## Background

Cafés, cinemas and play halls want to sell cotton candy without training staff to spin it. They need a robotic cotton candy machine that stands on the counter. The guest buys a paper stick with a printed code at the till, shows the code to the machine, chooses a shape and watches the candy being made. We sell through dealers, who install the machines and repair them on site.

## Goals

- Five shapes, from four colours of sugar.
- A 20 g candy within three minutes of the code being accepted, with no help from staff.
- Guests can watch the candy grow from start to finish.
- Sugar and water for 60 servings, with the colours evenly used. Refilling and emptying waste need no tools.
- Dealers can change drives and boards with hand tools.

## Constraints

- Sticks are 6.5 mm across and 200 mm long. Stick and candy together weigh up to 50 g.
- Shut, the machine is at most 600 mm wide, 520 mm deep and 850 mm high. It weighs at most 40 kg dry, so that two people can carry it.
- Supply is 230 V from a 10 A outlet, with 1,200 W in normal work.
- Guests include children. Nobody may reach hot, spinning or live parts; the candy is handed over only when the hot parts have stopped and cooled. IEC 60335-2-75 applies, and whatever touches sugar must be fit for food.
- Volume is 300 a year. Parts and assembly may cost 1,800 euros.
- We are a sheet-metal and machining shop with two fitters for this product. All tooling together may cost 15,000 euros.

---

## What the candy asks of the machine

The candy is light: 50 g at the tip of a 200 mm stick. The hard demands are heat, sugar and children's hands. A 20 g serving in three minutes, including heating and cooling, leaves about a minute for spinning, so sugar must flow at 20 / 60 = 0.33 g/s or more. The head must melt sugar at about 186 °C, yet be still and cool whenever the hood opens.

The machine splits at a deck 365 mm above the counter. Below it is a steel cabinet, 500 mm wide, for sugar, water and electrics. Above it is a clear hood, 405 mm high, where the candy can be watched as it grows.

## Two axes are enough to wind five shapes

A four-axis arm with a stick magazine would do the whole job. But the guest already holds the stick from the till, so the magazine solves nothing, and two more axes each add a motor, reducer and driver to an 1,800 euro machine. I use two: tilt from level to upright, and endless spin about the stick. Shape comes from angle, spin and time.

The tilt axis stands 256 mm beside the head's axis and the tip reaches 275 mm, so a level stick crosses the centre of the rising floss. Upright, the stick's line passes through the tilt axis, so pushing a stick in puts no torque on the drive.

Level is the worst load. The candy asks 0.05 × 9.81 × 0.275 = 0.13 N m. The link, about 0.8 kg with its centre some 50 mm out, adds 0.39 N m. A NEMA 17 stepper with a 27:1 gearbox gives 2.5 N m. The 12 mm shaft runs in two 6001 bearings.

For spin, a 50 g candy of 200 mm diameter has an inertia of 0.00025 kg m². Reaching 400 rpm in one second takes 0.01 N m, and the NEMA 14 motor gives 0.08. Both steppers run without encoders; one light barrier checks the tilt count at level and upright.

## Heat without brushes

A resistance heater in the spinning head needs slip rings: 1,000 W at 230 V is 4.3 A through brushes, beside syrup and water. A fixed induction coil 6 mm under the cup needs no contact. That makes the cup magnetic 430 stainless steel, PTFE coated. The lid is aluminium. At its screws it grows 13 × 10⁻⁶ × 39.5 × 175 = 0.09 mm more than the cup, and the M3 screws have 0.2 mm of play all round.

Cup and lid hold about 300 J/K, so with 800 W reaching them they go from 20 to 190 °C in 300 × 170 / 800 = 64 s.

The head is 90 mm across and turns at 3,000 rpm, a rim speed of 14 m/s. A motor directly below would block the way of the sugar, which must enter on the axis. So the shaft is hollow, with a fixed 8 mm pipe inside, and a 100 W brushless motor drives it from the side by a round belt. The belt pulls 0.3 / 0.03 = 10 N. If 2 g of sugar sits to one side at 34 mm radius, it pulls 0.002 × 314² × 0.034 = 6.7 N. That is little for the two 6003 bearings, rated at about 6 kN each, but enough to be felt, so the head unit stands on four rubber mounts. How warm the bearings' grease gets under the 210 °C cup has to be measured.

## Sugar from below, floss upward

Canisters above the head would feed by gravity, but they would stand in the view and in the floss. I put four in the cabinet and carry the sugar up by air. Each auger moves 0.5 g a turn, so at 60 rpm one colour alone delivers 20 g in 40 s. Canister, body and auger form one airtight cartridge on a thumb screw; no air blows back through the sugar.

Floss must rise to the stick. A 120 mm fan feeds a drum around the head, and the air leaves by a 12 mm slot along the well's wall. With 155 m³/h through 11,700 mm² of slot and gaps, it rises at 3.7 m/s. It escapes through 345 holes of 6 mm in the roof.

## Keeping hands out

The flap on the right is bolted by a spring and released by a solenoid, so it stays locked without power. It opens only after the head has braked and a water spray has cooled it. Cooling to 70 °C is not enough, as metal that hot burns a child's fingers within seconds. So the main board must keep the bolt shut until the sensor at the cup's foot reads below 50 °C, just under the 51 °C at which bare metal burns in a minute's touch; the model sets no temperature for this yet. No sensor sees the lid, which loses its heat mostly through the cup's rim and may still be hotter then. Door, flap and bolt contacts and a separate guard board lie in series with two relays, which cut the heater and the head drive.

The flap weighs about 0.72 kg. Level, it asks 0.72 × 9.81 × 0.19 = 1.3 N m, and two friction hinges of 1 N m hold it. It folds right down beside the cabinet.

## What 300 a year can pay for

A one-piece moulded hood would need a large tool and still have to be cut open for the flap. Instead the hood is 4 mm acrylic, laser cut. Only the wall and the vented roof are draped hot, both to a 300 mm radius; clear brackets and screws join the sheets.

The cabinet is mostly 1.2 mm DC01 steel, cut, folded, welded and powder coated. Head plate, drum and well liner get wet, so they are 304 stainless. The link and bearing blocks are milled from 6061, because their bearing seats need accuracy that folded sheet does not give. Shafts, pulleys, cup and lid are turned from bar. Doser bodies are acetal, which serves as its own bearing.

Moulds are bought only where a seamless hollow or pan is needed: a blow mould for the canisters, a rotational mould for the 8 l tank and a vacuum tool for the drip tray. Motors, drivers, coil, fan, pump, screen, scanner, hinges and locks are bought.

## Leads past turning joints

The leads of the spin motor and stick sensor run through the 8 mm bore of the tilt shaft, so nothing hangs outside the arm. The arm's leads end in three round connectors in the deck. The screen lead has a loop at the door hinge. Electrics stand on one plate behind a splash partition, reached from the rear. Each pin-out on the boards has its own plug, so 24 V cannot be plugged into a sensor input.

## Building and repairing it

The cabinet is welded and coated first. The electrical plate, doser row, head unit, arm and door are each built on the bench, then fitted. The deck goes on with the arm, then the hood is built up on it.

In use, cartridges, tank and tray leave through the front door, and the well liner lifts out by hand. The head unit comes out only upward, after hood and deck, which is the longest repair.

## Check against the brief

- **Shapes and colours:** four colours met by four dosers; the five shapes are to be tested.
- **20 g in three minutes:** to be tested. I estimate 124 to 144 s from a cold head, of which heating with 800 W takes 64 s. Braking, the cooling spray and the wait for the lid come on top and must fit into the 36 to 56 s left; otherwise pump and nozzle must spray faster.
- **In view:** met; hood and flap are clear.
- **60 servings:** sugar met, 4 × 400 g / 20 g = 80. Water not shown yet, about 89 at an estimated 33 + 57 = 90 ml each: cooling by 120 K to 70 °C takes about 33 ml, and the last 20 K, where water no longer boils off, 300 × 20 / (4.2 × 25) = 57 ml if it runs off 25 K warmer. The spray's time and water are to be measured on cup and lid; above 8,000 / 60 = 133 ml each, the tank must grow.
- **No tools for refilling and waste:** met. But the drip tray takes 0.6 l and must be emptied about every 6 servings, and the machine only counts pump time to know when. Ten emptyings per 60 servings call for a larger waste vessel, unless the buyer, still to be asked, agrees to them.
- **Dealer repair:** met with hand tools; the head unit needs hood and deck off, and the head's lid has 24 screws round its rim.
- **Stick and 50 g:** tilt and spin torque met. The O-rings' grip, about 8 N, is to be tested.
- **Size:** met at 534 × 465 × 772 mm over switch, knob, panel and screw heads, against 600 × 520 × 850. The flap needs about 380 mm free on the right while it swings.
- **Mass:** met; 33 kg nominal, and the pieces add up to about 35 kg, against 40.
- **Power:** while spinning, 600 W of heat and 264 W at 24 V, before losses, stay under 1,200 W. Heating up at full power would go over it, with 1,000 + 264 = 1,264 W before losses. So the main board must pulse the heater to 89% there, which isn't in the model yet: about 890 W, of which some 800 W reach the head. That makes 890 + 264 = 1,154 W and leaves 46 W for the losses of the 24 V supply, about 36 W if it is 88% efficient. The last 10 W may not cover the heater driver's own losses, so 1,200 W isn't proven for heating up. The share is set with the draw measured at the inlet; a lower one lengthens the heating. I reckon with 7 A at most, which suits the outlet.
- **Safety and food standards:** missed until the bolt waits for both cup and lid to fall below 50 °C. How long the lid takes after the cup has to be measured with a thermocouple on it; the model has neither limit yet. The rest is to be tested. There is no emergency stop button; the risk assessment must decide before release whether the stop chain gets one.
- **Cost and tooling:** not costed. Before release, parts and assembly have to be reckoned against 1,800 euros, all tools against 15,000, and the hours per machine against two fitters and 300 a year. Two axes, open-loop steppers, the flat-cut hood and only three moulding tools serve them.

Other trade-offs: the tilt has no brake. Unpowered, the motor's detent holds about 0.5 N m against 0.52 at level, so the link may sink, and a small rest lies under it. Upright, the stick's surface is only 38 mm from the flap, so finished candy is handed out at 60°. Leads with the same pin-out can still be swapped, so every output and input is run alone in the final test and after a dealer's repair.

design.py (build123d, millimetres) builds the pieces and their assembly, and ends with product, the parts list, where each made piece names the folder of its shop programs. Its other words: bodies: what moves as one, the first standing still; joins: how the copies of a body hold; joints: a tree, each at 0 in the pose drawn; after: joints that move first; holds_by: the pair that keeps a setting, or hand, or load; stops: copies that meet at the end of a range; loops: pins that close a linkage; couples: gears, screws, belts and cables; cables: drawn only; order: each copy with the way it comes from, and how far; show: about six seconds of the product at work; comes_out: pulls right out; along: threaded on before the wire is fixed; yearly: how many are made in a year; spec: the ratings, loads, sizes and flows of such a product; drives: what moves each axis; tools: tool points with their payload. Part 1 of 4:

FILE: design.py
"""Countertop cotton candy robot: cabinet, clear hood, tilting stick holder, sugar head, dosers, water and electrics."""
import functools
import math

from build123d import *


# ---- Cabinet: x from the left face, y from the door's face, z from the floor
WIDTH, DEPTH, HEIGHT = 500, 438, 770
FOOT_H, FOOT_D, DECK_Z = 20, 30, 365
SKIN, DECK_T, CORNER_R = 1.2, 1.5, 25
DOOR_D, FRONT = 15, 16
MID = DEPTH / 2
FLOOR, UNDER_DECK = FOOT_H + SKIN, DECK_Z - DECK_T
FEET = [(x, y) for x in (35, 435) for y in (35, DEPTH - 20)]
LEDGE, LUG_LEFT, LUG_RIGHT, LUG_L = 14, 44, 34, 34  # the ledges under the deck
DOORWAY, SILL_STEP, SERVICE_WAY = (22, 27, 484, 345), (292, 44), (28, 46, 472, 340)
COVER_BOLTS = [(x, z) for x in (17, WIDTH / 2, WIDTH - 17) for z in (36, 350)]
HANDLE_Z, HANDLE_L, HANDLE_H, HANDLE_DEEP = 328, 152, 26, 20
HANDLE_BOLTS, HANDLE_EAR_T = [(a * 85, b * 7) for a in (-1, 1) for b in (-1, 1)], 4
INTAKE_Z, INTAKE_D, FAN_SIDE, FAN_T, FAN_PITCH, SCREEN_T = 244, 108, 120, 25, 105, 1
FAN_BOLTS = [(a * FAN_PITCH / 2, b * FAN_PITCH / 2) for a in (-1, 1) for b in (-1, 1)]
INLET_Y, INLET_Z, INLET_W, INLET_H, INLET_DEEP = 84, 258, 64, 45, 27
RAIL_YS, RAIL_Z, RAIL_W, RAIL_H, RAIL_T = (MID - 75, MID + 75), 232, 25, 18, 1.5
RUNNER_Y, RUNNER_L, RUNNER_H, RUNNER_LIP, SHELF_W = 230, 190, 149, 15, 75
PARTITION_Y = DEPTH - 88
SKID_XS, SKID_D, SKID_WALL, SKID_ENDS = (75, 255), 6, 1, (FRONT + 2, PARTITION_Y - 6)
CLIP_OUT, LEFT_CLIP_YS, LEFT_CLIP_Z, RIGHT_CLIP_YS, RIGHT_CLIP_Z = 7, (150, 250), 351, (125, 240), 304  # cable tie mounts
CLINCH_HOLE = {3: 4.2, 4: 5.4}
CLEAR, STANDOFF_D = {3: 3.4, 4: 4.5, 5: 5.5, 8: 8.5}, {3: 4.2, 4: 7.1}

# ---- Door and control panel
HINGE_OUT, DOOR_SWING, EDGE_T = 4.1, 110, 2.5
DOOR_HINGE, DOOR_HINGE_ZS = (WIDTH + HINGE_OUT, FRONT), (170, 340)
STAY_DOOR, STAY_DECK, STAY_W, STAY_T, BUSH_D, BUSH_L = (385, 8), (265, 30), 11, 2, 6, 2.5
STAY_Z, STRUT_X, STRUT_T = DECK_Z - SKIN - BUSH_L, 55, 2
LOCK_X, LOCK_Z, LOCK_D, LOCK_BARREL, LOCK_FLATS, CAM_L = 96, 191, 30, 19, 16, 35
PANEL_LOW, PANEL_TOP, PANEL_TOE, PANEL_SLOPE, PANEL_R = 136, 397, 90, 47, 28
BACK_T, RIM_T, RIM_W, RIM_SHOWS, STUD_IN, RIM_HOLE = 8, 15, 18, 4, 11, 7
FACE_Y = -BACK_T - RIM_T
SCREEN, SCREEN_W, SCREEN_H = (387, 277), 150, 86
SCANNER, SCANNER_W, SCANNER_H, WINDOW_T = (267, 241), 40, 49, 2
SPEAKER, GRILLE_PITCH, GRILLE_SLOT, GRILLE = (360, 348), 3.9, 2.6, (7, 16, 20, 20, 20, 20, 20, 16, 7)
SCREEN_EARS, SCANNER_EARS = [(a * 88, b * 40) for a in (-1, 1) for b in (-1, 1)], [(0, -33), (0, 33)]
LOOM_WAY = [(225, 200, 5), (478, 200, 5), (478, 335, 5), (305, 335, 5), (225, 250, 5)]
LOOP_Z, LOOP_IN_CABINET, LOOP_ON_DOOR = 300, [(395, 85), (395, 50)], [(452, 42), (452, 8), (420, 8), (420, FACE_Y + 14)]  # the screen lead's loop, slack with the door at its stay
DOOR_EARTH, DOOR_CONTACT, BUMPERS = (440, 175), (74, 340), [(12, 60), (12, 320)]


def slope_x(z, inside=0):
    """Where the panel's slanted edge, moved in by so much, lies at this height."""
    return PANEL_TOE + (z - PANEL_LOW) / math.tan(math.radians(PANEL_SLOPE)) + inside / math.sin(math.radians(PANEL_SLOPE))


PANEL = [(PANEL_TOE, PANEL_LOW, PANEL_R), (WIDTH, PANEL_LOW, PANEL_R), (WIDTH, PANEL_TOP, PANEL_R), (slope_x(PANEL_TOP), PANEL_TOP, PANEL_R)]
PANEL_STUDS = [*((x, PANEL_LOW + STUD_IN) for x in (160, 316, 472)), (WIDTH - STUD_IN, 348), *((slope_x(z, STUD_IN), z) for z in (240, 348))]

# ---- Hood
PANE_T, HOOD_LEFT, HOOD_RIGHT, HOOD_R, HOOD_D = 4, 11, 499, 300, 402
HOOD_Y0, HOOD_Y1 = MID - HOOD_D / 2, MID + HOOD_D / 2
HOOD_CENTRE = (HOOD_LEFT + HOOD_R, HEIGHT - HOOD_R)
SEAM_ANGLE, SEAM_X, SEAM_GAP = 38, 359, 0.3
VENT_FROM, VENT_TO, VENT_ROWS, VENT_COLUMNS, VENT_PITCH, VENT_D = 42.5, 85, 15, 23, 15.5, 6
CLIP_ANGLES, CLIP_W, WIDE_CLIP_W, CLIP_LEG, CLIP_HOLE, WIDE_PITCH = (34.5, 41.5), 8, 32, 16, 10, 20
CORNER_LEG, CORNER_HOLE, CORNER_HOLE_Z, FITTING_T = 30, 18, 15, 6
FLAP_X, FLAP_Z, FLAP_GAP = HOOD_RIGHT - PANE_T, DECK_Z + 24, 0.5
KNUCKLE_D, LEAF_L, LEAF_H, LEAF_HOLE, LEAF_PITCH = 12, 40, 18, 12, 26
FLAP_AXIS_X, FLAP_HINGE_YS = HOOD_RIGHT + KNUCKLE_D / 2 + 0.2, (MID - 148, MID + 148)
KNOB_Z, KNOB_D, KNOB_L = 751, 24, 26
FLAP_SWING = 177.8  # right down, until the knob lies against the cabinet
HINGE_TAB_W, HINGE_TAB_H, HINGE_TAB_T = 36, 22, 3
LAMP_X, LAMP_W, LAMP_H, LAMP_L, LAMP_BOLT_Y = 481.5, 14, 16, HOOD_D - 2 * PANE_T, 156
LAMP_Z = HEIGHT - PANE_T - LAMP_H + LAMP_W / 2
LATCH_H, LATCH_ENDS, LATCH_EAR, BOLT_STROKE, REED_Y = 12, (-8, 26), 8, 3, 90  # the flap's lock and its reed contact, along the lamp bar
LATCH_BOLTS = [(0, LATCH_ENDS[0] - LATCH_EAR / 2), (0, LATCH_ENDS[1] + LATCH_EAR / 2)]
TAB_X, TAB_W, TAB_H, TAB_T, TAB_PITCH, TAB_HOLE_Z = 255, 36, 15, 3, 27, 10
HOOD_CORNERS = [(HOOD_LEFT + PANE_T, HOOD_Y0 + PANE_T, 0), (FLAP_X, HOOD_Y0 + PANE_T, 90), (FLAP_X, HOOD_Y1 - PANE_T, 180), (HOOD_LEFT + PANE_T, HOOD_Y1 - PANE_T, 270)]
DECK_BOLTS = [(x + CORNER_HOLE * (1 if x < WIDTH / 2 else -1), y + CORNER_HOLE * (1 if y < MID else -1)) for x, y, _ in HOOD_CORNERS]

# ---- Well and sugar head; heights are above the floor
HEAD_X, WELL_D, WELL_FLANGE_D, WELL_FLANGE_T, WELL_WALL, WELL_DEEP = 198, 220, 275, 3, 1, 48
HEAD_D, LID_T, HEAD_TOP = 90, 5, DECK_Z - 18
CUP_H, CUP_BORE, CUP_FLOOR, CUP_PCD, RIM_PCD, RIM_SCREWS, RIM_SINK = 18, 68, 4, 30, 79, 24, 2
RECESSES, RECESS_D, RECESS_PCD, RECESS_DEEP, CHANNEL_W, CHANNEL_DEEP = 6, 7, 34, 2, 3, 0.3
CUP_Z = HEAD_TOP - LID_T - CUP_H
MOUNT_H, MOUNT_XS, HEAD_PLATE_T = 10, (98, 388), 3
PLATE_Z = RAIL_Z + MOUNT_H + HEAD_PLATE_T  # top of the head plate
HOUSING_PCD, HOUSING_SPIGOT, BEARING_SPAN = 62, 44, 20
SHAFT_D, SHAFT_BORE, SHAFT_SPIGOT, SPIGOT_H, SLINGER_H = 17, 11, 18, 10, 8
PIPE_SEAL_D, PIPE_SEAL_T = 14, 4  # shaft seal 8 x 14 x 4
UPPER_Z = PLATE_Z + 10 + BEARING_SPAN  # underside of the upper 6003
BELT_Z, BELT_CORD, PULLEY_D, BELT_SPAN = 226, 5, 60, 171
MOTOR_PITCH, MOTOR_PILOT, MOTOR_SIDE, MOTOR_L = 47, 38, 57, 76
POST_R, POST_H, POST_ANGLES, FORMER_D, FORMER_T, COIL_H, COVER_H = 52, 55, (0, 120, 240), 118, 4, 14, 17.5
FORMER_BORE, FORMER_VENTS, FORMER_VENT_D = 46, 9, 10
MAST_R, MAST_W, MAST_T, MAST_HOLE_Z, MAST_ANGLES = 66, 14, 2, 85, (210, 35, 75)  # nozzle, infrared sensor, limit sensor
STEM_BACK, STEM_DROP, HOSE_WAY_D = 10, 10, 10
PIPE_D, PIPE_WALL, PIPE_BEND, PIPE_Z, PIPE_OUT = 8, 1, 20, 183, 55
HANGER_H, HOLDER_T, HOLDER_PITCH = 30, 8, 92
GUARD_ENDS, GUARD_W, GUARD_H, GUARD_T, HEAD_EARTH = (-40, 208), 108, 27, 0.8, (120, 45)  # the belt's guard
HOLDER_Z = PLATE_Z - HEAD_PLATE_T - HANGER_H - GUARD_T - HOLDER_T

# ---- The air that lifts the floss: fan - duct - drum - the slot between air ring and well wall - vents of the roof
# The fan drives about 155 m3/h through 11,700 mm2 of slot and gaps: a curtain of 3.7 m/s along the wall, where floss sinks at 0.5 m/s.
DUCT_X, DUCT_END, DUCT_TOP, DUCT_W, DUCT_T, DUCT_GAP = SKIN + SCREEN_T + FAN_T, 100, 318, 122, 0.8, 1.5
DUCT_TOE, DUCT_KNEE, FAN_BORE = 199, (74, 252), 116
DRUM_D, DRUM_T, DRUM_H, DRUM_WINDOW, ROLL_GAP = 227, 1, 95, (149, 8, 211, 70), 0.05  # window and seam in degrees
DRUM_COLUMNS, DRUM_ROWS, DRUM_BAR = 14, 3, 1.5  # the grille in that window
LEAD_ANGLE, LEAD_R, LEAD_Z, LEAD_WAY_D = 55, 43, 17, 20
SPOUT_AT, DRAIN_SPOUT_D, DRAIN_SPOUT_WALL, DRAIN_SPOUT_L = (-85, 0), 16, 1.5, 60
LINER_Z, LINER_LEG_ANGLES, LINER_LEG_HALF, AIR_RING_D, AIR_RING_H = 302, (90, 210, 330), 5, 196, 27

# ---- Arm; the link's own x runs back along the stick from the tilt axis, its z is up when it lies level
PIVOT_X, PIVOT_Z, TILT = 454, 389, 35
LINK_W, LINK_TOP, LINK_LOW, NOSE_X, NOSE_LOW, CHIN_X, TAIL_X = 48, 37, -21, -110, -12, -86, 6
SIDE_T, NOSE_T, LINK_WALL, SIDE_GAP = 3, 3, 2.5, 3
DRAIN, DRAIN_D, TAIL_BOLT = (-93, -9), 5, (0, 33)
STICK_D, STICK_L, STICK_END = 6.5, 200, -75
BAY_FRONT, BAY_REAR, HUB_END, SPIN_FACE, SPIN_PLATE_T, SPIN_PITCH, BEAM_X = -82, -12, 2, -43, 6, 26, -78
SPIN_BORE, SEAL_T, SPIN_BEARING_XS = 21.02, 4, (-103, -90)
OLDHAM_X, OLDHAM_D, OLDHAM_L, OLDHAM_SETS, SPIN_LEAD = -71, 12, 15, (2.5, 12.5), (-36, 9.5, 21)
HATCH_X, HATCH_BOLTS, SIDE_BOLTS = -26, [(-89, 30), (-89, -13)], [(-6, -15), (-1, 31)]
FELT_T, REST_X, STOP_AT, STOP_H = 4, -70, (PIVOT_X + 24, MID), 15
NOSE_BOLTS = [(y, z) for y in (-16, 16) for z in (-5, 30)]
HOUSING_X0, HOUSING_X1, HOUSING_H, HOUSING_L, HOUSING_R, WRAP_T = 398, 486, 48, 125, 30, 1
BLOCK_Y, BLOCK_T, DRIVE_Y, DRIVE_T = LINK_W / 2 + SIDE_GAP, 12, 67, 8  # inner faces, from the middle
BLOCK_BOLTS, DRIVE_BOLTS, WRAP_BOLT_Z, GEARBOX_PCD = (-45, 21), (-21, 21), 13, 28
TILT_D, TILT_FRONT, TILT_REAR, FLAT_DEEP, WIRE_SLOT = 12, -52, 56, 0.5, (4, 20)
COUPLING_Y, COUPLING_L, FLAG_Y, LINK_SET_Y = -66, 25, 45, -11
ARM_PLATE_T = 3
ARM_BOLTS = [(PIVOT_X + x, MID + s * y) for s in (-1, 1) for y, xs in ((BLOCK_Y + BLOCK_T / 2, BLOCK_BOLTS), (DRIVE_Y + DRIVE_T / 2, DRIVE_BOLTS)) for x in xs]
ARM_SOCKETS, SOCKET_HOLE, PLUG_L = {"Tilt": (415, MID - 89), "Spin": (PIVOT_X, MID + 142), "Home": (430, MID + 142)}, 12.2, 35  # GX12, under the housings
HOOD_WAY, HOOD_WAY_D, DECK_EARTH = (454, HOOD_Y1 - 16), 16, (420, 376)

# ---- Sugar feed, air and water
DOSER_XS, DOSER_Y, DOSER_Z = [329 + 42 * k for k in range(4)], 122, 76
DOSER_W, DOSER_L, DOSER_UP, DOSER_DOWN, AUGER_BORE = 36, 78, 24, 26, 16
SEAT_L, CHAMBER_AT, MOUTH_AT, INLET_AT, THRUST_AT = 26, 6, 16, 46, 72  # ahead of the bracket
DROP_AT, DROP_DOWN, NOTCH_W, NOTCH_DEEP, PIPE_SET_X = 12, 12, 12, 3, 12
NOSE_D, NOSE_LEAD, FACE_RING, CLAMP_DOWN = 22, 1.5, (27.4, 1.5), 19  # the O-ring 22 x 2 is squeezed by a quarter
SOCKET_D, SOCKET_DEEP, SPOUT_D = 26, 14, 21.6
DOSER_BOLTS, GEAR_PCD, GEAR_BOSS, BRACKET_T, BRACKET_FOOT = [(-12, 18), (12, 18)], 22, 16, 2, 44
BRACKET_BOLTS = [(x, DOSER_Y - BRACKET_FOOT + 8) for x in (DOSER_XS[0], DOSER_XS[-1])]
AUGER_D, AUGER_CORE, AUGER_L, AUGER_HUB, AUGER_LEAD, AUGER_GROOVE = 15.4, 9, 64.5, 10, 8, 5
STUB_D, STUB_L, FORK_W, FORK_DEEP = 8, DOSER_L - THRUST_AT + 0.3, 4.2, 9
CANISTER_W, CANISTER_L, CANISTER_H, CANISTER_WALL, CANISTER_NECK = 40, 100, 188, 1.5, 29
PIPE_X0, PIPE_X1, COMB_Z = DOSER_XS[0] - 29, DOSER_XS[-1] + 29, 216
TANK, TANK_W, TANK_L, TANK_H, TANK_WALL, TANK_NECK, TANK_MOUTH = (165, 180), 236, 328, 125, 3, (78, -76), 36
TANK_PLAYS, GRIP_W, GRIP_DEEP, GRIP_D, GRIP_IN = (3, 5), 96, 70, 22, 26
RUNNER_XS = (TANK[0] - TANK_W / 2 - TANK_PLAYS[0], TANK[0] + TANK_W / 2 + TANK_PLAYS[1] + SKIN)
TRAY, TRAY_W, TRAY_L, TRAY_RIM, TRAY_DEEP, TRAY_T = ((sum(RUNNER_XS) - SHELF_W) / 2, 190), 166, 290, (14, 7), 16, 1.8
BLOWER, PUMP, AIR_SWITCH, LEVEL_AT = (432, 262), (335, 250), (382, 212), (50, 26)
BLOWER_EARS, PUMP_EARS, SMALL_EARS = [(-30, -30), (30, 30)], [(-24, 0), (24, 0)], [(-18, 0), (18, 0)]
LEVEL_D, LEVEL_NOSE, LEVEL_WINDOW, LEVEL_EARS = 26, 6, 30, [(-22, 0), (22, 0)]
FLOOR_BOLTS = [(u + a, v + b) for (u, v), ears in ((BLOWER, BLOWER_EARS), (PUMP, PUMP_EARS), (AIR_SWITCH, SMALL_EARS)) for a, b in ears]

# ---- Electrical bay; places are x and z
BAY_PLATE, BAY_BOLTS, STANDOFF_H, BOARD_T = (35, 52, 465, 318), [(x, z) for x in (43, 458) for z in (61, 309)], 8, 1.6
BAY_Y = PARTITION_Y + STANDOFF_H + SKIN
BOARD_Y = BAY_Y - SKIN + STANDOFF_H
WAYS, WAY_D = {"mains": (58, 340), "head": (266, 262), "arm": (402, 340), "floor": (385, 84)}, 30
SUPPLY, BREAKER, HEATER_RELAY, HEAD_RELAY, HEATER, HEAD_DRIVER = (195, 115), (58, 226), (118, 200), (279, 205), (172, 271), (338, 282)
STEP_DRIVERS, EARTHS = [(403, 271), (436, 271)], [(92 + 34 * k, 332) for k in range(7)]
PLATE_EARTH, COVER_EARTH = (277, 306), (280, 165)
SUPPLY_EARS, BREAKER_EARS = [(a * 75, b * 25) for a in (-1, 1) for b in (-1, 1)], [(0, -46), (0, 46)]
RELAY_EARS, HEATER_EARS = [(-22, 0), (22, 0)], [(a * 61, b * 40) for a in (-1, 1) for b in (-1, 1)]
HEAD_DRIVER_EARS, STEP_EARS = [(-44, 0), (44, 0)], [(0, -39), (0, 39)]
UNIT_BOLTS = [(u + a, v + b) for (u, v), ears in ((BREAKER, BREAKER_EARS), (HEATER_RELAY, RELAY_EARS), (HEAD_RELAY, RELAY_EARS), (HEATER, HEATER_EARS), (HEAD_DRIVER, HEAD_DRIVER_EARS), *((p, STEP_EARS) for p in STEP_DRIVERS)) for a, b in ears]
MAIN_BOARD, MAIN_SIZE, MAIN_HOLES = (386, 168), (150, 100), [(x, y) for x in (-70, 0, 70) for y in (-45, 45)]
GUARD_BOARD, GUARD_SIZE, GUARD_HOLES = (205, 199), (84, 46), [(x, y) for x in (-37, 37) for y in (-18, 18)]
SOCKET_XS = [s * (11 + 12 * k) for s in (-1, 1) for k in range(5)[::s]]
MAIN_SOCKETS = {
    **{name: (x, 42) for name, x in zip(("flap", "lamp", "spin", "tilt", "stick", "home", "head", "heater", "fan", "infrared"), SOCKET_XS)},
    **{name: (x, -42) for name, x in zip(("blower", "doser 4", "doser 3", "doser 2", "doser 1", "pump", "air", "water", "door"), SOCKET_XS[1:])},
    "screen": (SOCKET_XS[0], -39.5), "supply": (68, -18), "guard": (68, 16), "lock": (-68, 14)}
GUARD_SOCKETS = {"main": (-24, -17), "probe": (-24, 16), "relay": (24, -17), "limit": (24, 18)}
BOARD_BOLTS = [(u - a, v + b) for (u, v), holes in ((MAIN_BOARD, MAIN_HOLES), (GUARD_BOARD, GUARD_HOLES)) for a, b in holes]


# ---------------------------------------------------------------- sketches and features
X, Y, Z = Vector(1, 0, 0), Vector(0, 1, 0), Vector(0, 0, 1)


def polar(r, angle):
    return r * math.cos(math.radians(angle)), r * math.sin(math.radians(angle))


def ring_of(pcd, count, first=0):
    return [polar(pcd / 2, first + 360 * k / count) for k in range(count)]


def about(centre, offsets):
    return [(centre[0] + a, centre[1] + b) for a, b in offsets]


def outline(corners):
    """A face through corners (u, v) or (u, v, radius)."""
    points, ends = [Vector(*c[:2]) for c in corners], []
    for k, (p, corner) in enumerate(zip(points, corners)):
        back, ahead = (points[k - 1] - p).normalized(), (points[(k + 1) % len(points)] - p).normalized()
        half, r = math.radians(back.get_angle(ahead)) / 2, corner[2] if len(corner) > 2 else 0
        ends.append((p + back * (r / math.tan(half)), p + (back + ahead).normalized() * (r / math.sin(half) - r), p + ahead * (r / math.tan(half))) if r else (p, None, p))
    edges = []
    for (a, crown, b), following in zip(ends, ends[1:] + ends[:1]):
        if crown is not None:
            edges.append(Edge.make_three_point_arc(a, crown, b))
        if (following[0] - b).length > 1e-6:
            edges.append(Edge.make_line(b, following[0]))
    face = Face(Wire(edges))
    return face if face.normal_at().Z > 0 else -face


def oblong(u0, v0, u1, v1, r=0):
    return outline([(u0, v0, r), (u1, v0, r), (u1, v1, r), (u0, v1, r)])


def window(at, w, h, r=0):
    return oblong(at[0] - w / 2, at[1] - h / 2, at[0] + w / 2, at[1] + h / 2, r)


def disc(d, at=(0, 0)):
    return Face(Wire.make_circle(d / 2, Plane(origin=(*at, 0))))


def discs(d, places):
    return [disc(d, at) for at in places]


def hexagon(across, at=(0, 0)):
    return outline(about(at, ring_of(across / math.cos(math.pi / 6), 6)))


def sector(r0, r1, a0, a1, at=(0, 0)):
    """A piece of a ring, from angle a0 to a1."""
    inner, outer = ([(*p, 0) for p in about(at, [polar(r, a) for a in (a0, (a0 + a1) / 2, a1)])] for r in (r0, r1))
    return Face(Wire([Edge.make_three_point_arc(*outer), Edge.make_line(outer[2], inner[2]), Edge.make_three_point_arc(*inner[::-1]), Edge.make_line(inner[0], outer[0])]))


def inset(corners, by):
    """The corners of an anticlockwise outline, moved inward."""
    points, moved = [Vector(*c[:2]) for c in corners], []
    for k, (p, corner) in enumerate(zip(points, corners)):
        a, b = (Z.cross(way.normalized()) for way in (p - points[k - 1], points[(k + 1) % len(points)] - p))
        q = p + (a + b) * (by / (1 + a.dot(b)))
        moved.append((q.X, q.Y, max(corner[2] - by, 0) if len(corner) > 2 else 0))
    return moved


def folded(line, t):
    """Section of a sheet that bends to the left: line is its outer face; a corner's third number is its outer radius, else 2 t."""
    outer = [line[0], *((*c[:2], c[2] if len(c) > 2 else 2 * t) for c in line[1:-1]), line[-1]]
    first, last = (Vector(*p) + Z.cross((Vector(*b[:2]) - Vector(*a[:2])).normalized()) * t for p, a, b in ((line[0], *line[:2]), (line[-1], *line[-2:])))
    return outline([*outer, (last.X, last.Y), *inset(outer, t)[-2:0:-1], (first.X, first.Y)])


def pad(axis, start, end, *faces, mode=Mode.ADD):
    """Extrudes a sketch along an axis from start to end. Its u and v are y, z along X; x, z along Y; x, y along Z."""
    low, high = sorted((start, end))
    with BuildSketch({"X": Plane.YZ.offset(low), "Y": Plane.XZ.offset(-high), "Z": Plane.XY.offset(low)}[axis]) as sketch:
        add(faces)
    extrude(sketch.sketch, amount=high - low, mode=mode)


def cut(axis, start, end, *faces):
    pad(axis, start, end, *faces, mode=Mode.SUBTRACT)


def turned(profile, mode=Mode.ADD):
    """Revolves a profile of (radius, z) about Z."""
    with BuildSketch(Plane.XZ) as sketch:
        add(outline(profile))
    revolve(sketch.sketch, Axis.Z, mode=mode)


def stepped(steps, edge=0.3, inside=False):
    """The line (radius, z) along steps (diameter, z from, z to), its outside corners chamfered; in a bore, the two mouths."""
    line, sign = [], -1 if inside else 1
    for k, (d, z0, z1) in enumerate(steps):
        low, high = (edge if not 0 <= n < len(steps) or not inside and d - steps[n][0] > 2 * edge + 0.2 else 0 for n in (k - 1, k + 1))
        line += [(d / 2 - sign * low, z0), (d / 2, z0 + low)][not low:] + [(d / 2, z1 - high), (d / 2 - sign * high, z1)][not high:]
    return line


def lathe_section(outside, bore=(), edge=0.3):
    """The closed profile of a round piece from its outside steps and the steps of its through bore."""
    return stepped(outside, edge) + (stepped(bore, edge, inside=True)[::-1] if bore else [(0, outside[-1][2]), (0, outside[0][1])])


def hole(at, along, d, depth, **more):
    return {"at": list(at), "along": list(along), "d": d, "depth": depth, **more}


PITCH, REAM_SHORT = {3: 0.5, 4: 0.7, 5: 0.8, 6: 1, 8: 1.25}, 0.6


def tapped(at, along, m, depth, through=False):
    return hole(at, along, round(m - PITCH[m], 1), depth + (3.5 if through else 3) * PITCH[m], tap=m, tap_depth=depth + through * 2 * PITCH[m])


def sunk(at, along, m, depth):
    """A clearance hole with the countersink of ISO 10642."""
    return hole(at, along, CLEAR[m], depth, countersink=2.24 * m)


def drill(holes):
    """Cuts holes with their threads, countersinks and drill points."""
    tools = []
    for h in holes:
        r, deep = h["d"] / 2, h["depth"]
        wide, down = h.get("tap", h.get("ream")), h.get("tap_depth", deep - REAM_SHORT)
        mouth = [(wide / 2, 0), (wide / 2, down), (r, down)] if wide else [(h["countersink"] / 2, 0), (r, h["countersink"] / 2 - r)] if "countersink" in h else [(r, 0)]
        line = [(0, -0.5), (mouth[0][0], -0.5), *mouth[len(mouth) == 1:], (r, deep), (0, deep + (0 if h.get("flat") else 0.6 * r))]
        line = [p for k, p in enumerate(line) if not 0 < k < len(line) - 1 or not line[k - 1][0] == p[0] == line[k + 1][0]]
        tools.append(Plane(origin=h["at"], z_dir=h["along"]) * Solid.revolve(Plane.XZ * outline(line), 360, Axis.Z))
    add(tools, mode=Mode.SUBTRACT)


def seat(at, way=Z, across=None):
    """A place whose z points the given way."""
    return Location(Plane(origin=at, z_dir=way, x_dir=across))


# ---------------------------------------------------------------- cabinet
CABINET = [(0, FOOT_H, 2 * SKIN), (WIDTH, FOOT_H, CORNER_R), (WIDTH, UNDER_DECK, 2 * SKIN), (0, UNDER_DECK, 2 * SKIN)]
INLET_CUT, HANDLE_STUDS = (INLET_W - 8, INLET_H - 8), about((MID, HANDLE_Z), HANDLE_BOLTS)


def make_shell():
    """Left wall, floor and right wall in one sheet, with the ledges that carry the deck."""
    with BuildPart() as shell:
        pad("Y", FRONT + SKIN, DEPTH - SKIN, folded([(LUG_LEFT, UNDER_DECK), (0, UNDER_DECK), (0, FOOT_H), (WIDTH, FOOT_H, CORNER_R), (WIDTH, UNDER_DECK), (WIDTH - LUG_RIGHT, UNDER_DECK)], SKIN))
        cut("Z", UNDER_DECK - 2, DECK_Z, oblong(LEDGE, HOOD_Y0 + LUG_L, WIDTH - LEDGE, HOOD_Y1 - LUG_L, 4), *discs(CLINCH_HOLE[4], DECK_BOLTS))
        cut("X", -1, WIDTH + 1, window((MID, HANDLE_Z), HANDLE_L, HANDLE_H, 2), *discs(4, HANDLE_STUDS))
        cut("X", -1, 2, disc(INTAKE_D, (MID, INTAKE_Z)), *discs(4, about((MID, INTAKE_Z), FAN_BOLTS)), window((INLET_Y, INLET_Z), *INLET_CUT, 1))
        cut("Z", 0, FLOOR + 1, *discs(CLEAR[8], FEET), *discs(CLINCH_HOLE[4], FLOOR_BOLTS + BRACKET_BOLTS))
    return shell.part


def make_front_frame():
    """Round the doorway. Its tongue is the keeper of the lock, its sill is deeper over the right foot, and the stay passes its top"""
    (x0, z0, x1, z1), (step_x, step_z) = DOORWAY, SILL_STEP
    tongue = LOCK_X - CAM_L + 9
    with BuildPart() as frame:
        pad("Y", FRONT, FRONT + SKIN, outline(CABINET))
        cut("Y", 0, FRONT + 2, outline([(x0, z0, 6), (step_x, z0, 6), (step_x + step_z - z0, step_z, 6), (x1, step_z, 10), (x1, z1, 6), (x0, z1, 6), (x0, LOCK_Z + 40, 6), (tongue, LOCK_Z + 14, 4), (tongue, LOCK_Z - 14, 4), (x0, LOCK_Z - 14, 6)]))
        cut("Y", 0, FRONT + 2, oblong(STAY_DECK[0], STAY_Z - 1.5, STAY_DOOR[0], DECK_Z + 2, 1))
    return frame.part


def make_keeper_strut():
    """Ties the lock's keeper back to the front rail"""
    rail = RAIL_YS[0] - RAIL_W / 2
    with BuildPart() as strut:
        pad("X", STRUT_X - STRUT_T / 2, STRUT_X + STRUT_T / 2, outline([(FRONT + SKIN, LOCK_Z - 12), (rail, RAIL_Z - RAIL_H), (rail, RAIL_Z - 2 * RAIL_T), (FRONT + SKIN, LOCK_Z + 14)]))
    return strut.part


def make_rear_frame():
    with BuildPart() as frame:
        pad("Y", DEPTH - SKIN, DEPTH, outline(CABINET))
        cut("Y", DEPTH - 2, DEPTH + 1, oblong(*SERVICE_WAY, 6), *discs(CLINCH_HOLE[4], COVER_BOLTS))
    return frame.part


def make_rear_cover():
    with BuildPart() as cover:
        pad("Y", DEPTH, DEPTH + 1, oblong(8, 28, WIDTH - 8, 358, 8))
        cut("Y", DEPTH - 1, DEPTH + 2, *discs(CLEAR[4], COVER_BOLTS), disc(4, COVER_EARTH), *(window((x, z), 4, 50, 2) for x in range(70, 431, 12) for z in (110, 280)))
    return cover.part


def make_partition():
    """Keeps water and sugar from the electrics, which breathe through the rear cover"""
    with BuildPart() as wall:
        pad("Y", PARTITION_Y, PARTITION_Y + SKIN, outline(inset(CABINET, SKIN + 0.1)))
        cut("Y", PARTITION_Y - 1, PARTITION_Y + 2, *discs(WAY_D, WAYS.values()), *discs(STANDOFF_D[4], BAY_BOLTS), *discs(4, EARTHS))
    return wall.part


def make_rail():
    with BuildPart() as rail:
        pad("X", SKIN + 0.1, WIDTH - SKIN - 0.1, folded([(RAIL_W / 2, -RAIL_H), (RAIL_W / 2, 0), (-RAIL_W / 2, 0), (-RAIL_W / 2, -RAIL_H)], RAIL_T))
        cut("Z", -2, 1, *discs(CLINCH_HOLE[4], [(x, 0) for x in MOUNT_XS]))
    return rail.part


def runner(top):
    with BuildPart() as channel:
        pad("Y", -RUNNER_L / 2, RUNNER_L / 2, folded([(top, RUNNER_H), (0, RUNNER_H), (0, 0), (RUNNER_LIP, 0)], SKIN))
    return channel.part


def make_runner():
    """Guides the tank and carries the drip tray's left rim"""
    return runner(RUNNER_LIP)


def make_shelf_runner():
    """Reaches over the tank, so that the tray slides out beside the tank's neck; the level sensor reaches through its window"""
    with BuildPart() as shelf:
        add(runner(SHELF_W))
        cut("X", -1, 2, disc(LEVEL_WINDOW, LEVEL_AT), *discs(3, about(LEVEL_AT, LEVEL_EARS)))
    return shelf.part


def make_skid():
    """On two of these the tank slides level over the doorway's sill"""
    with BuildPart() as skid:
        pad("Y", *SKID_ENDS, disc(SKID_D))
        cut("Y", *SKID_ENDS, disc(SKID_D - 2 * SKID_WALL))
    return skid.part


def make_comb():
    """Steadies the four canisters"""
    rear = RAIL_YS[0] - RAIL_W / 2
    with BuildPart() as comb:
        pad("Z", 0, RAIL_T, oblong(DOSER_XS[0] - 28, rear - 30, DOSER_XS[-1] + 28, rear, 2))
        cut("Z", -1, 2, window(((DOSER_XS[0] + DOSER_XS[-1]) / 2, DOSER_Y - INLET_AT), DOSER_XS[-1] - DOSER_XS[0] + CANISTER_W + 2, CANISTER_L + 2, 3))
    return comb.part


def make_deck():
    with BuildPart() as deck:
        pad("Z", UNDER_DECK, DECK_Z, oblong(0, FRONT, WIDTH, DEPTH, 1))
        cut("Z", UNDER_DECK - 1, DECK_Z + 1, disc(WELL_D + 2 * WELL_WALL + 1.5, (HEAD_X, MID)), *discs(CLEAR[4], [*DECK_BOLTS, *ARM_BOLTS, STOP_AT]), *discs(4, [DECK_EARTH, STAY_DECK]))
        cut("Z", UNDER_DECK - 1, DECK_Z + 1, disc(HOOD_WAY_D, HOOD_WAY), *discs(SOCKET_HOLE, ARM_SOCKETS.values()))
    return deck.part


TAB_HOLES = [tapped((s * TAB_PITCH / 2, 0, TAB_HOLE_Z), Y, 3, TAB_T, through=True) for s in (-1, 1)]


def make_deck_tab():
    """The angle on the deck that holds the foot of the front pane."""
    with BuildPart() as tab:
        pad("X", -TAB_W / 2, TAB_W / 2, folded([(0, TAB_H), (0, 0), (TAB_H, 0)], TAB_T))
        cut("Y", -1, TAB_T + 1, *(outline([(s * TAB_W / 2, TAB_H - 2), (s * TAB_W / 2, TAB_H), (s * (TAB_W / 2 - 2), TAB_H)]) for s in (-1, 1)))
        drill(TAB_HOLES)
    return tab.part


HINGE_TAB_HOLES = [tapped((0, s * LEAF_PITCH / 2, FLAP_Z - LEAF_HOLE - DECK_Z), -X, 3, HINGE_TAB_T, through=True) for s in (-1, 1)]


def make_hinge_tab():
    """Stands on the deck behind the sill, and takes a flap hinge's torque"""
    with BuildPart() as tab:
        pad("X", -HINGE_TAB_T, 0, outline([(-HINGE_TAB_W / 2, 0), (HINGE_TAB_W / 2, 0), (HINGE_TAB_W / 2, HINGE_TAB_H, 3), (-HINGE_TAB_W / 2, HINGE_TAB_H, 3)]))
        drill(HINGE_TAB_HOLES)
    return tab.part


def make_intake_screen():
    pitch = 6
    spots = [(pitch * (i + j % 2 / 2), pitch * j * math.sin(math.pi / 3)) for i in range(-9, 10) for j in range(-10, 11)]
    with BuildPart() as screen:
        pad("Z", 0, SCREEN_T, window((0, 0), FAN_SIDE, FAN_SIDE, 5))
        cut("Z", -1, 2, *discs(CLEAR[4], FAN_BOLTS), *discs(5, [p for p in spots if math.hypot(*p) < INTAKE_D / 2 - 3]))
    return screen.part


DRUM_ROOM = DRUM_D + 2 * DUCT_GAP
DUCT_FLOOR = [(DUCT_END, DUCT_KNEE[1]), DUCT_KNEE, (DUCT_X + DUCT_T + 0.1, DUCT_TOE)]


def make_air_duct():
    """Sits on the fan's studs and leads all its air to the drum's window; it stays clear of the drum, which floats on rubber"""
    y0, y1, bend, low = MID - DUCT_W / 2, MID + DUCT_W / 2, 2 * DUCT_T, INTAKE_Z - FAN_SIDE / 2
    knee_x, knee_z = DUCT_KNEE[0] + 2, DUCT_KNEE[1] - 6
    with BuildPart() as duct:
        pad("Z", low, DUCT_TOP - bend, folded([(DUCT_END, y1), (DUCT_X, y1), (DUCT_X, y0), (DUCT_END, y0)], DUCT_T))
        pad("Y", y0 + bend, y1 - bend, folded([(DUCT_END, DUCT_TOP), (DUCT_X, DUCT_TOP), (DUCT_X, DUCT_TOP - 10)], DUCT_T))
        cut("Y", y0, y1, outline([(DUCT_X + 8, low), (DUCT_END, low), (DUCT_END, knee_z), (knee_x, knee_z), (DUCT_X + 8, DUCT_TOE)]))
        cut("X", DUCT_X, DUCT_X + DUCT_T, disc(FAN_BORE, (MID, INTAKE_Z)) & oblong(y0 + 6, DUCT_TOE + 3, y1 - 6, DUCT_TOP), *discs(CLEAR[4], about((MID, INTAKE_Z), FAN_BOLTS)))
        cut("Z", DUCT_TOP - DUCT_T, DUCT_TOP, disc(DRUM_ROOM, (HEAD_X, MID)))
    return duct.part


def make_duct_floor():
    half = DUCT_W / 2 - DUCT_T - 0.1
    with BuildPart() as floor:
        pad("Y", MID - half, MID + half, folded(DUCT_FLOOR, DUCT_T))
        cut("Z", DUCT_TOE, DUCT_TOP, disc(DRUM_ROOM, (HEAD_X, MID)))
    return floor.part


def make_electrical_plate():
    with BuildPart() as plate:
        pad("Y", BAY_Y - SKIN, BAY_Y, oblong(*BAY_PLATE, 4))
        cut("Y", BAY_Y - 2, BAY_Y + 1, *discs(CLEAR[4], BAY_BOLTS + about(SUPPLY, SUPPLY_EARS)), *discs(CLINCH_HOLE[3], UNIT_BOLTS + BOARD_BOLTS), disc(4, PLATE_EARTH), *discs(WAY_D + 8, [WAYS["head"], WAYS["floor"]]))
    return plate.part


def tray_pan(wall, reach):
    """The pan's outside, or with a wall the room in it, under a brim of that reach."""
    with BuildPart() as pan:
        with BuildSketch(Plane.XY.offset(wall)) as mouth:
            add(window((0, 0), TRAY_W - 2 * wall, TRAY_L - 2 * wall, 14 - wall))
        extrude(mouth.sketch, amount=-TRAY_DEEP, taper=4)
        fillet(pan.edges().group_by(Axis.Z)[0], 5 - wall)
        pad("Z", wall, 6, window((0, 0), TRAY_W + 2 * (TRAY_RIM[0] + reach), TRAY_L + 2 * (TRAY_RIM[1] + reach)))
        fillet([e for e in pan.edges() if abs(e.center().Z - wall) < 0.01 and abs(e.center().X) < TRAY_W / 2 + 1 and abs(e.center().Y) < TRAY_L / 2 + 1], 2 + wall)
    return pan.part


def make_drip_tray():
    """A seamless pan of 0.7 l under the drain spout; it hangs between the runners by its rim"""
    with BuildPart() as tray:
        add(tray_pan(0, 0))
        add(tray_pan(TRAY_T, 1), mode=Mode.SUBTRACT)
    return tray.part


# ---------------------------------------------------------------- door and panel
def lock_section(play):
    return disc(LOCK_BARREL + play) & window((0, 0), LOCK_D, LOCK_FLATS + play)


def make_door():
    bend = 2 * SKIN
    with BuildPart() as door:
        pad("Y", 0, SKIN, outline([(bend, FOOT_H), (WIDTH, FOOT_H, CORNER_R), (WIDTH, DECK_Z - bend), (bend, DECK_Z - bend)]))
        pad("Z", FOOT_H, DECK_Z - bend, folded([(0, DOOR_D), (0, 0), (10, 0)], SKIN))
        pad("X", bend, WIDTH, folded([(DOOR_D, DECK_Z), (0, DECK_Z), (0, DECK_Z - 10)], SKIN))
        cut("Y", -1, 2, outline(LOOM_WAY), *discs(CLEAR[5], PANEL_STUDS), disc(4, DOOR_EARTH), *(Pos(LOCK_X, LOCK_Z) * lock_section(0.3)).faces())
        cut("Z", DECK_Z - 2, DECK_Z + 1, disc(4, STAY_DOOR))
    return door.part


def make_door_edge():
    """The strip that closes the door's lower and right edges round the corner, and carries the hinges."""
    with BuildPart() as edge:
        pad("Y", SKIN, DOOR_D, folded([(2 * SKIN, FOOT_H), (WIDTH, FOOT_H, CORNER_R), (WIDTH, DECK_Z - 2 * SKIN)], EDGE_T))
    return edge.part


STAY_SHUT = math.dist(STAY_DOOR, STAY_DECK)
STAY_OPEN = (Vector(DOOR_HINGE) + (Vector(STAY_DOOR) - Vector(DOOR_HINGE)).rotate(Axis.Z, DOOR_SWING) - Vector(STAY_DECK)).length


def make_door_stay():
    """The end of its slot stops the door, 82 mm from the hinges' axis"""
    way = BUSH_D + 0.3
    with BuildPart() as stay:
        pad("Z", 0, STAY_T, oblong(-STAY_W / 2, -STAY_W / 2, STAY_OPEN + STAY_W, STAY_W / 2, STAY_W / 2))
        cut("Z", 0, STAY_T, disc(way), oblong(STAY_SHUT - 2 * way, -way / 2, STAY_OPEN + BUSH_D / 2, way / 2, way / 2))
    return stay.part


def make_panel_back():
    with BuildPart() as back:
        pad("Y", -BACK_T, 0, outline(inset(PANEL, 2)))
        cut("Y", -BACK_T - 1, 1, outline(LOOM_WAY), *discs(RIM_HOLE, PANEL_STUDS))
    return back.part


def make_panel_rim():
    with BuildPart() as rim:
        pad("Y", FACE_Y, -BACK_T, outline(PANEL))
        cut("Y", FACE_Y - 1, 0, outline(inset(PANEL, RIM_W)), *discs(RIM_HOLE, PANEL_STUDS))
    return rim.part


def make_panel_face():
    slots = [window((SPEAKER[0] + GRILLE_PITCH * (k - len(GRILLE) // 2), SPEAKER[1]), GRILLE_SLOT, h, GRILLE_SLOT / 2) for k, h in enumerate(GRILLE)]
    with BuildPart() as face:
        pad("Y", FACE_Y - SKIN, FACE_Y, outline(inset(PANEL, RIM_SHOWS)))
        cut("Y", FACE_Y - 2, 0, window(SCREEN, SCREEN_W, SCREEN_H, 1), window(SCANNER, SCANNER_W, SCANNER_H, 1), *slots)
    return face.part


def make_scanner_window():
    with BuildPart() as pane:
        pad("Y", 0, WINDOW_T, window((0, 0), SCANNER_W + 6, SCANNER_H + 6, 1))
    return pane.part


# ---------------------------------------------------------------- hood
def on_arc(angle, y=0, r=HOOD_R):
    """A place on the hood's curve, so many degrees up from level; its z points outward."""
    u, v = polar(1, 180 - angle)
    return seat((HOOD_CENTRE[0] + r * u, y, HOOD_CENTRE[1] + r * v), (u, 0, v), (v, 0, -u))


def arc_holes(places, d):
    return [on_arc(angle, y) * Solid.make_cylinder(d / 2, PANE_T + 2, Plane.XY.offset(-PANE_T - 1)) for angle, y in places]


CLIP_YS = (HOOD_Y0 + PANE_T + CLIP_HOLE, HOOD_Y1 - PANE_T - CLIP_HOLE)
CORNER_YS = (HOOD_Y0 + PANE_T + CORNER_HOLE, HOOD_Y1 - PANE_T - CORNER_HOLE)
WIDE_XS = (SEAM_X - WIDE_PITCH / 2, SEAM_X + WIDE_PITCH / 2)
LEAF_YS = [y + s * LEAF_PITCH / 2 for y in FLAP_HINGE_YS for s in (-1, 1)]
SEAM_HALF = math.degrees(SEAM_GAP / 2 / HOOD_R)
PANE_BOLTS = [*((x, DECK_Z + CORNER_HOLE_Z) for x, _ in DECK_BOLTS[:2]), *about(HOOD_CENTRE, [polar(HOOD_R - PANE_T - CLIP_HOLE, 180 - a) for a in CLIP_ANGLES]), *((x, HEIGHT - PANE_T - CLIP_HOLE) for x in WIDE_XS)]
VENTS = [(VENT_FROM + (VENT_TO - VENT_FROM) * i / (VENT_ROWS - 1), MID + VENT_PITCH * (j - VENT_COLUMNS // 2)) for i in range(VENT_ROWS) for j in range(VENT_COLUMNS)]
TAB_BOLTS = [(TAB_X + s * TAB_PITCH / 2, DECK_Z + TAB_HOLE_Z) for s in (-1, 1)]


def make_hood_wall():
    with BuildPart() as wall:
        pad("Y", HOOD_Y0, HOOD_Y1, oblong(HOOD_LEFT, DECK_Z, HOOD_LEFT + PANE_T, HOOD_CENTRE[1]), sector(HOOD_R - PANE_T, HOOD_R, 180 - SEAM_ANGLE + SEAM_HALF, 180, HOOD_CENTRE))
        cut("X", 0, HOOD_LEFT + PANE_T + 1, *discs(4, [(y, DECK_Z + CORNER_HOLE_Z) for y in CORNER_YS]))
        add(arc_holes([(CLIP_ANGLES[0], y) for y in CLIP_YS], 4), mode=Mode.SUBTRACT)
    return wall.part


def make_vent_roof():
    with BuildPart() as roof:
        pad("Y", HOOD_Y0, HOOD_Y1, sector(HOOD_R - PANE_T, HOOD_R, 90, 180 - SEAM_ANGLE - SEAM_HALF, HOOD_CENTRE), oblong(HOOD_CENTRE[0], HEIGHT - PANE_T, SEAM_X - SEAM_GAP / 2, HEIGHT))
        cut("Z", HEIGHT - PANE_T - 1, HEIGHT + 1, *discs(4, [(WIDE_XS[0], y) for y in CLIP_YS]))
        add(arc_holes([(CLIP_ANGLES[1], y) for y in CLIP_YS], 4) + arc_holes(VENTS, VENT_D), mode=Mode.SUBTRACT, clean=False)
    return roof.part

def make_hood_top():
    with BuildPart() as top:
        pad("Z", HEIGHT - PANE_T, HEIGHT, oblong(SEAM_X + SEAM_GAP / 2, HOOD_Y0, HOOD_RIGHT + 2, HOOD_Y1))
        cut("Z", HEIGHT - PANE_T - 1, HEIGHT + 1, *discs(4, [*((WIDE_XS[1], y) for y in CLIP_YS), *((LAMP_X, MID + s * LAMP_BOLT_Y) for s in (-1, 1))]))
    return top.part


def pane(bolts):
    with BuildPart() as sheet:
        pad("Y", 0, PANE_T, outline([(HOOD_LEFT + PANE_T, DECK_Z), (FLAP_X, DECK_Z), (FLAP_X, HEIGHT - PANE_T), (HOOD_LEFT + PANE_T, HEIGHT - PANE_T, HOOD_R - PANE_T)]))
        cut("Y", -1, PANE_T + 1, *discs(4, [*bolts, (LAMP_X, LAMP_Z)]))
    return sheet.part


def make_front_pane():
    return pane(PANE_BOLTS + TAB_BOLTS)


def make_rear_pane():
    return pane(PANE_BOLTS)


def make_sill():
    with BuildPart() as sill:
        pad("X", FLAP_X, HOOD_RIGHT, oblong(HOOD_Y0, DECK_Z, HOOD_Y1, FLAP_Z - FLAP_GAP))
        cut("X", FLAP_X - 1, WIDTH, *discs(4, [*((y, DECK_Z + CORNER_HOLE_Z) for y in CORNER_YS), *((y, FLAP_Z - LEAF_HOLE) for y in LEAF_YS)]))
    return sill.part


def make_flap():
    with BuildPart() as flap:
        pad("X", FLAP_X, HOOD_RIGHT, oblong(HOOD_Y0, FLAP_Z + FLAP_GAP, HOOD_Y1, HEIGHT - PANE_T - 2 * FLAP_GAP, 2))
        cut("X", FLAP_X - 1, WIDTH, disc(CLEAR[4], (MID, KNOB_Z)), *discs(4, [(y, FLAP_Z + LEAF_HOLE) for y in LEAF_YS]))
    return flap.part


KNOB = [(0, 0), (5.7, 0), (6, 0.3), (6, 10), (KNOB_D / 2, 17), (KNOB_D / 2, KNOB_L - 2), (KNOB_D / 2 - 2, KNOB_L), (0, KNOB_L)]
KNOB_HOLES = [tapped((0, 0, 0), Z, 4, 11)]


def make_knob():
    with BuildPart() as knob:
        turned(KNOB)
        drill(KNOB_HOLES)
    return knob.part


LAMP_SECTION = [(-LAMP_W / 2, -LAMP_W / 2, LAMP_W / 2), (LAMP_W / 2, -LAMP_W / 2, LAMP_W / 2), (LAMP_W / 2, LAMP_H - LAMP_W / 2), (-LAMP_W / 2, LAMP_H - LAMP_W / 2)]
LAMP_HOLES = [h for s in (-1, 1) for h in (tapped((0, s * LAMP_L / 2, 0), Y * -s, 3, 8), tapped((0, s * LAMP_BOLT_Y, LAMP_H - LAMP_W / 2), -Z, 3, 8))]
LAMP_NOTCH = (LATCH_ENDS[0] - LATCH_EAR - 1, LATCH_ENDS[1] + LATCH_EAR + 1, KNOB_Z + LATCH_H / 2 - LAMP_Z)  # from y, to y, up to z
LAMP_HOLES += [tapped((*p, LAMP_NOTCH[2]), Z, 3, 6) for p in LATCH_BOLTS]


def make_lamp_bar():
    """Ties the two panes together, and carries the LED strip and the flap's lock."""
    with BuildPart() as bar:
        pad("Y", -LAMP_L / 2, LAMP_L / 2, outline(LAMP_SECTION))
        cut("X", -LAMP_W, LAMP_W, oblong(LAMP_NOTCH[0], -LAMP_H, *LAMP_NOTCH[1:]))
        drill(LAMP_HOLES)
    return bar.part


# ---------------------------------------------------------------- well and sugar head
def make_well_flange():
    with BuildPart() as flange:
        pad("Z", 0, WELL_FLANGE_T, disc(WELL_FLANGE_D))
        cut("Z", -1, WELL_FLANGE_T + 1, disc(WELL_D + 2 * WELL_WALL + 0.2))
    return flange.part


LEG_DEEP = DECK_Z + WELL_FLANGE_T - LINER_Z
LINER_LEGS = [(a - LINER_LEG_HALF, a + LINER_LEG_HALF) for a in LINER_LEG_ANGLES]


def hoop(d, t):
    """Section of a rolled strip, open at its seam."""
    return sector(d / 2 - t, d / 2, ROLL_GAP, 360 - ROLL_GAP)


def make_well_wall():
    with BuildPart() as wall:
        pad("Z", -WELL_DEEP, 0, hoop(WELL_D + 2 * WELL_WALL, WELL_WALL))
        pad("Z", -LEG_DEEP, -WELL_DEEP, *(sector(WELL_D / 2, WELL_D / 2 + WELL_WALL, *leg) for leg in LINER_LEGS))
    return wall.part


def make_liner_floor():
    """Catches waste floss, and lifts out with the well for washing; water drains round the coil's cover"""
    with BuildPart() as floor:
        pad("Z", 0, WELL_WALL, disc(AIR_RING_D), *(sector(AIR_RING_D / 2 - 5, WELL_D / 2 - 0.1, *leg) for leg in LINER_LEGS))
        cut("Z", 0, WELL_WALL, disc(FORMER_D + 6))
        cut("Z", 0, WELL_WALL, *(Rot(0, 0, a) * window((MAST_R, 0), 40, MAST_W + 4, 4) for a in MAST_ANGLES))
    return floor.part


def make_air_ring():
    """With the well's wall it forms the slot, 12 wide, from which the air rises"""
    with BuildPart() as ring:
        pad("Z", 0, AIR_RING_H, hoop(AIR_RING_D, WELL_WALL))
    return ring.part


MOTOR_BOLTS = [(a * MOTOR_PITCH / 2, b * MOTOR_PITCH / 2) for a in (-1, 1) for b in (-1, 1)]
MOUNTS = [(x - HEAD_X, y - MID) for x in MOUNT_XS for y in RAIL_YS]
POSTS, HANGERS = [polar(POST_R, a) for a in POST_ANGLES], [(x, s * HOLDER_PITCH / 2) for x in (0, BELT_SPAN) for s in (-1, 1)]
HOUSING_BOLTS, HOSE_WAY = ring_of(HOUSING_PCD, 4, 45), polar(MAST_R + MAST_T + STEM_BACK, MAST_ANGLES[0])


def make_head_plate():
    """The floor of the drum: it carries bearing housing and coil, and on its tongue the motor"""
    (left, side), right = MOUNTS[1], MOUNTS[-1][0]
    half = [(80, 58), (right - 12, 58, 6), (right - 12, side + 10, 8), (right + 12, side + 10, 8), (right + 12, 58, 4), (GUARD_ENDS[1] + 2, 40, 4)]
    with BuildPart() as plate:
        pad("Z", -HEAD_PLATE_T, 0, disc(DRUM_D), outline([(x, -y, *r) for x, y, *r in half] + half[::-1]))
        pad("Z", -HEAD_PLATE_T, 0, *(window((left + 20, s * side), 58, 18, 9) for s in (-1, 1)))
        cut("Z", -4, 1, disc(HOUSING_SPIGOT + 0.3), disc(MOTOR_PILOT + 0.3, (BELT_SPAN, 0)), *discs(CLEAR[5], HOUSING_BOLTS + about((BELT_SPAN, 0), MOTOR_BOLTS)), *discs(CLEAR[4], MOUNTS + POSTS + HANGERS))
        cut("Z", -4, 1, disc(4, HEAD_EARTH), disc(DRAIN_SPOUT_D + 0.2, SPOUT_AT), disc(HOSE_WAY_D, HOSE_WAY))
    return plate.part


def openings(start, end, count, bar):
    """Equal openings (from, to) with bars between them."""
    pitch = (end - start + bar) / count
    return [(start + k * pitch, start + (k + 1) * pitch - bar) for k in range(count)]


DRUM_SLOT_ANGLES = openings(*DRUM_WINDOW[::2], DRUM_COLUMNS, math.degrees(2 * DRUM_BAR / DRUM_D))
DRUM_SLOT_ZS = openings(*DRUM_WINDOW[1::2], DRUM_ROWS, DRUM_BAR)


def make_air_drum():
    """Welded tight to the head plate, it is the bowl under the well and the chamber of the lifting air.
    Its grille keeps fingers from the fan while the well liner is out"""
    with BuildPart() as drum:
        pad("Z", 0, DRUM_H, hoop(DRUM_D, DRUM_T))
        for z0, z1 in DRUM_SLOT_ZS:
            cut("Z", z0, z1, *(sector(DRUM_D / 2 - 5, DRUM_D / 2 + 5, a0, a1) for a0, a1 in DRUM_SLOT_ANGLES))
        drill([hole((*polar(DRUM_D / 2, LEAD_ANGLE), LEAD_Z), (*polar(-1, LEAD_ANGLE), 0), LEAD_WAY_D, 4, flat=True)])
    return drum.part


def make_drain_spout():
    """The bowl's only drain; it ends over the drip tray"""
    return sleeve(DRAIN_SPOUT_D, DRAIN_SPOUT_D - 2 * DRAIN_SPOUT_WALL, -DRAIN_SPOUT_L, 0)


def make_belt_guard():
    """Hangs under the head plate round belt and pulleys"""
    (x0, x1), b, bend = GUARD_ENDS, GUARD_W / 2, 2 * GUARD_T
    with BuildPart() as guard:
        pad("Y", bend - b, b - bend, folded([(x0, GUARD_H), (x0, 0), (x1, 0), (x1, GUARD_H)], GUARD_T))
        pad("X", x0 + bend, x1 - bend, folded([(-b, GUARD_H), (-b, 0), (b, 0), (b, GUARD_H)], GUARD_T))
        cut("Z", 0, GUARD_T, disc(PIPE_D + 2), *discs(CLEAR[4], HANGERS), disc(8, (-25, 0)))
    return guard.part


def make_mast():
    """Holds the water nozzle or an infrared sensor at the cup's foot, 5 under the flying floss and in the clean air from below"""
    r = MAST_W / 2
    with BuildPart() as mast:
        pad("X", 0, MAST_T, outline([(-r, 0), (r, 0), (r, MAST_HOLE_Z + r, r), (-r, MAST_HOLE_Z + r, r)]))
        cut("X", -1, 3, disc(8.4, (0, MAST_HOLE_Z)))
    return mast.part


# Round pieces: outside steps and bore steps as (diameter, z from, z to)
SEAT_TOP = 20 + BEARING_SPAN
BEARING_HOUSING = ([(HOUSING_SPIGOT, -HEAD_PLATE_T, 0), (76, 0, 10), (48, 10, SEAT_TOP + 4)], [(31, -HEAD_PLATE_T, 0), (35, 0, SEAT_TOP + 4)])
HOUSING_GROOVE = (37, SEAT_TOP, SEAT_TOP + 1.6)  # DIN 472, 35 x 1.5
HOUSING_HOLES = [tapped((*p, 0), Z, 5, 10, through=True) for p in HOUSING_BOLTS]
SHOULDER_Z, CLIP_Z = UPPER_Z + 10 + SLINGER_H - CUP_Z, BELT_Z - 5 - CUP_Z
SEAL_FLOOR = SPIGOT_H - PIPE_SEAL_T
HEAD_SHAFT = ([(SHAFT_D + 0.01, CLIP_Z - 4, SHOULDER_Z), (22, SHOULDER_Z, -8), (40, -8, 0), (SHAFT_SPIGOT - 0.03, 0, SPIGOT_H)], [(SHAFT_BORE, CLIP_Z - 4, SEAL_FLOOR), (PIPE_SEAL_D, SEAL_FLOOR, SPIGOT_H)])
SHAFT_GROOVE = (16.2, CLIP_Z - 1.1, CLIP_Z)  # DIN 471, 17 x 1
SHAFT_HOLES = [tapped((*p, 0), -Z, 4, 8, through=True) for p in ring_of(CUP_PCD, 4, 45)]
PULLEY_SET_Z = 10
SHAFT_FLAT = (BELT_Z + PULLEY_SET_Z - CUP_Z - 4, BELT_Z + PULLEY_SET_Z - CUP_Z + 4)
INNER_SPACER = ([(21, 0, BEARING_SPAN)], [(SHAFT_D + 0.2, 0, BEARING_SPAN)])
OUTER_SPACER = ([(34.9, 0, BEARING_SPAN)], [(31, 0, BEARING_SPAN)])
SLINGER = ([(21, 0, SLINGER_H - 3), (56, SLINGER_H - 3, SLINGER_H)], [(SHAFT_D + 0.06, 0, SLINGER_H)])
PULLEY_RIM, GROOVE_R = PULLEY_D + 2, 3
HEAD_PULLEY = ([(PULLEY_RIM, -5, 5), (30, 5, 15), (21, 15, PLATE_Z - BELT_Z)], [(SHAFT_D + 0.04, -5, PLATE_Z - BELT_Z)])
MOTOR_PULLEY = ([(PULLEY_RIM, -5, 5), (22, 5, 15)], [(8.02, -5, 15)])
HEAD_PULLEY_HOLES, MOTOR_PULLEY_HOLES = ([tapped((0, -d / 2, PULLEY_SET_Z), Y, 4, 7, through=True)] for d in (30, 22))
HEAD_CUP = ([(HEAD_D, 0, CUP_H)], [(SHAFT_SPIGOT, 0, CUP_FLOOR), (CUP_BORE, CUP_FLOOR, CUP_H)])
RIM_BOLTS = ring_of(RIM_PCD, RIM_SCREWS, 180 / RIM_SCREWS)
CUP_HOLES = [*(hole((*p, CUP_FLOOR), -Z, CLEAR[4], CUP_FLOOR + 1) for p in ring_of(CUP_PCD, 4, 45)), *(tapped((*p, CUP_H), -Z, 3, 6) for p in RIM_BOLTS)]
HEAD_LID = ([(HEAD_D, 0, LID_T)], [])
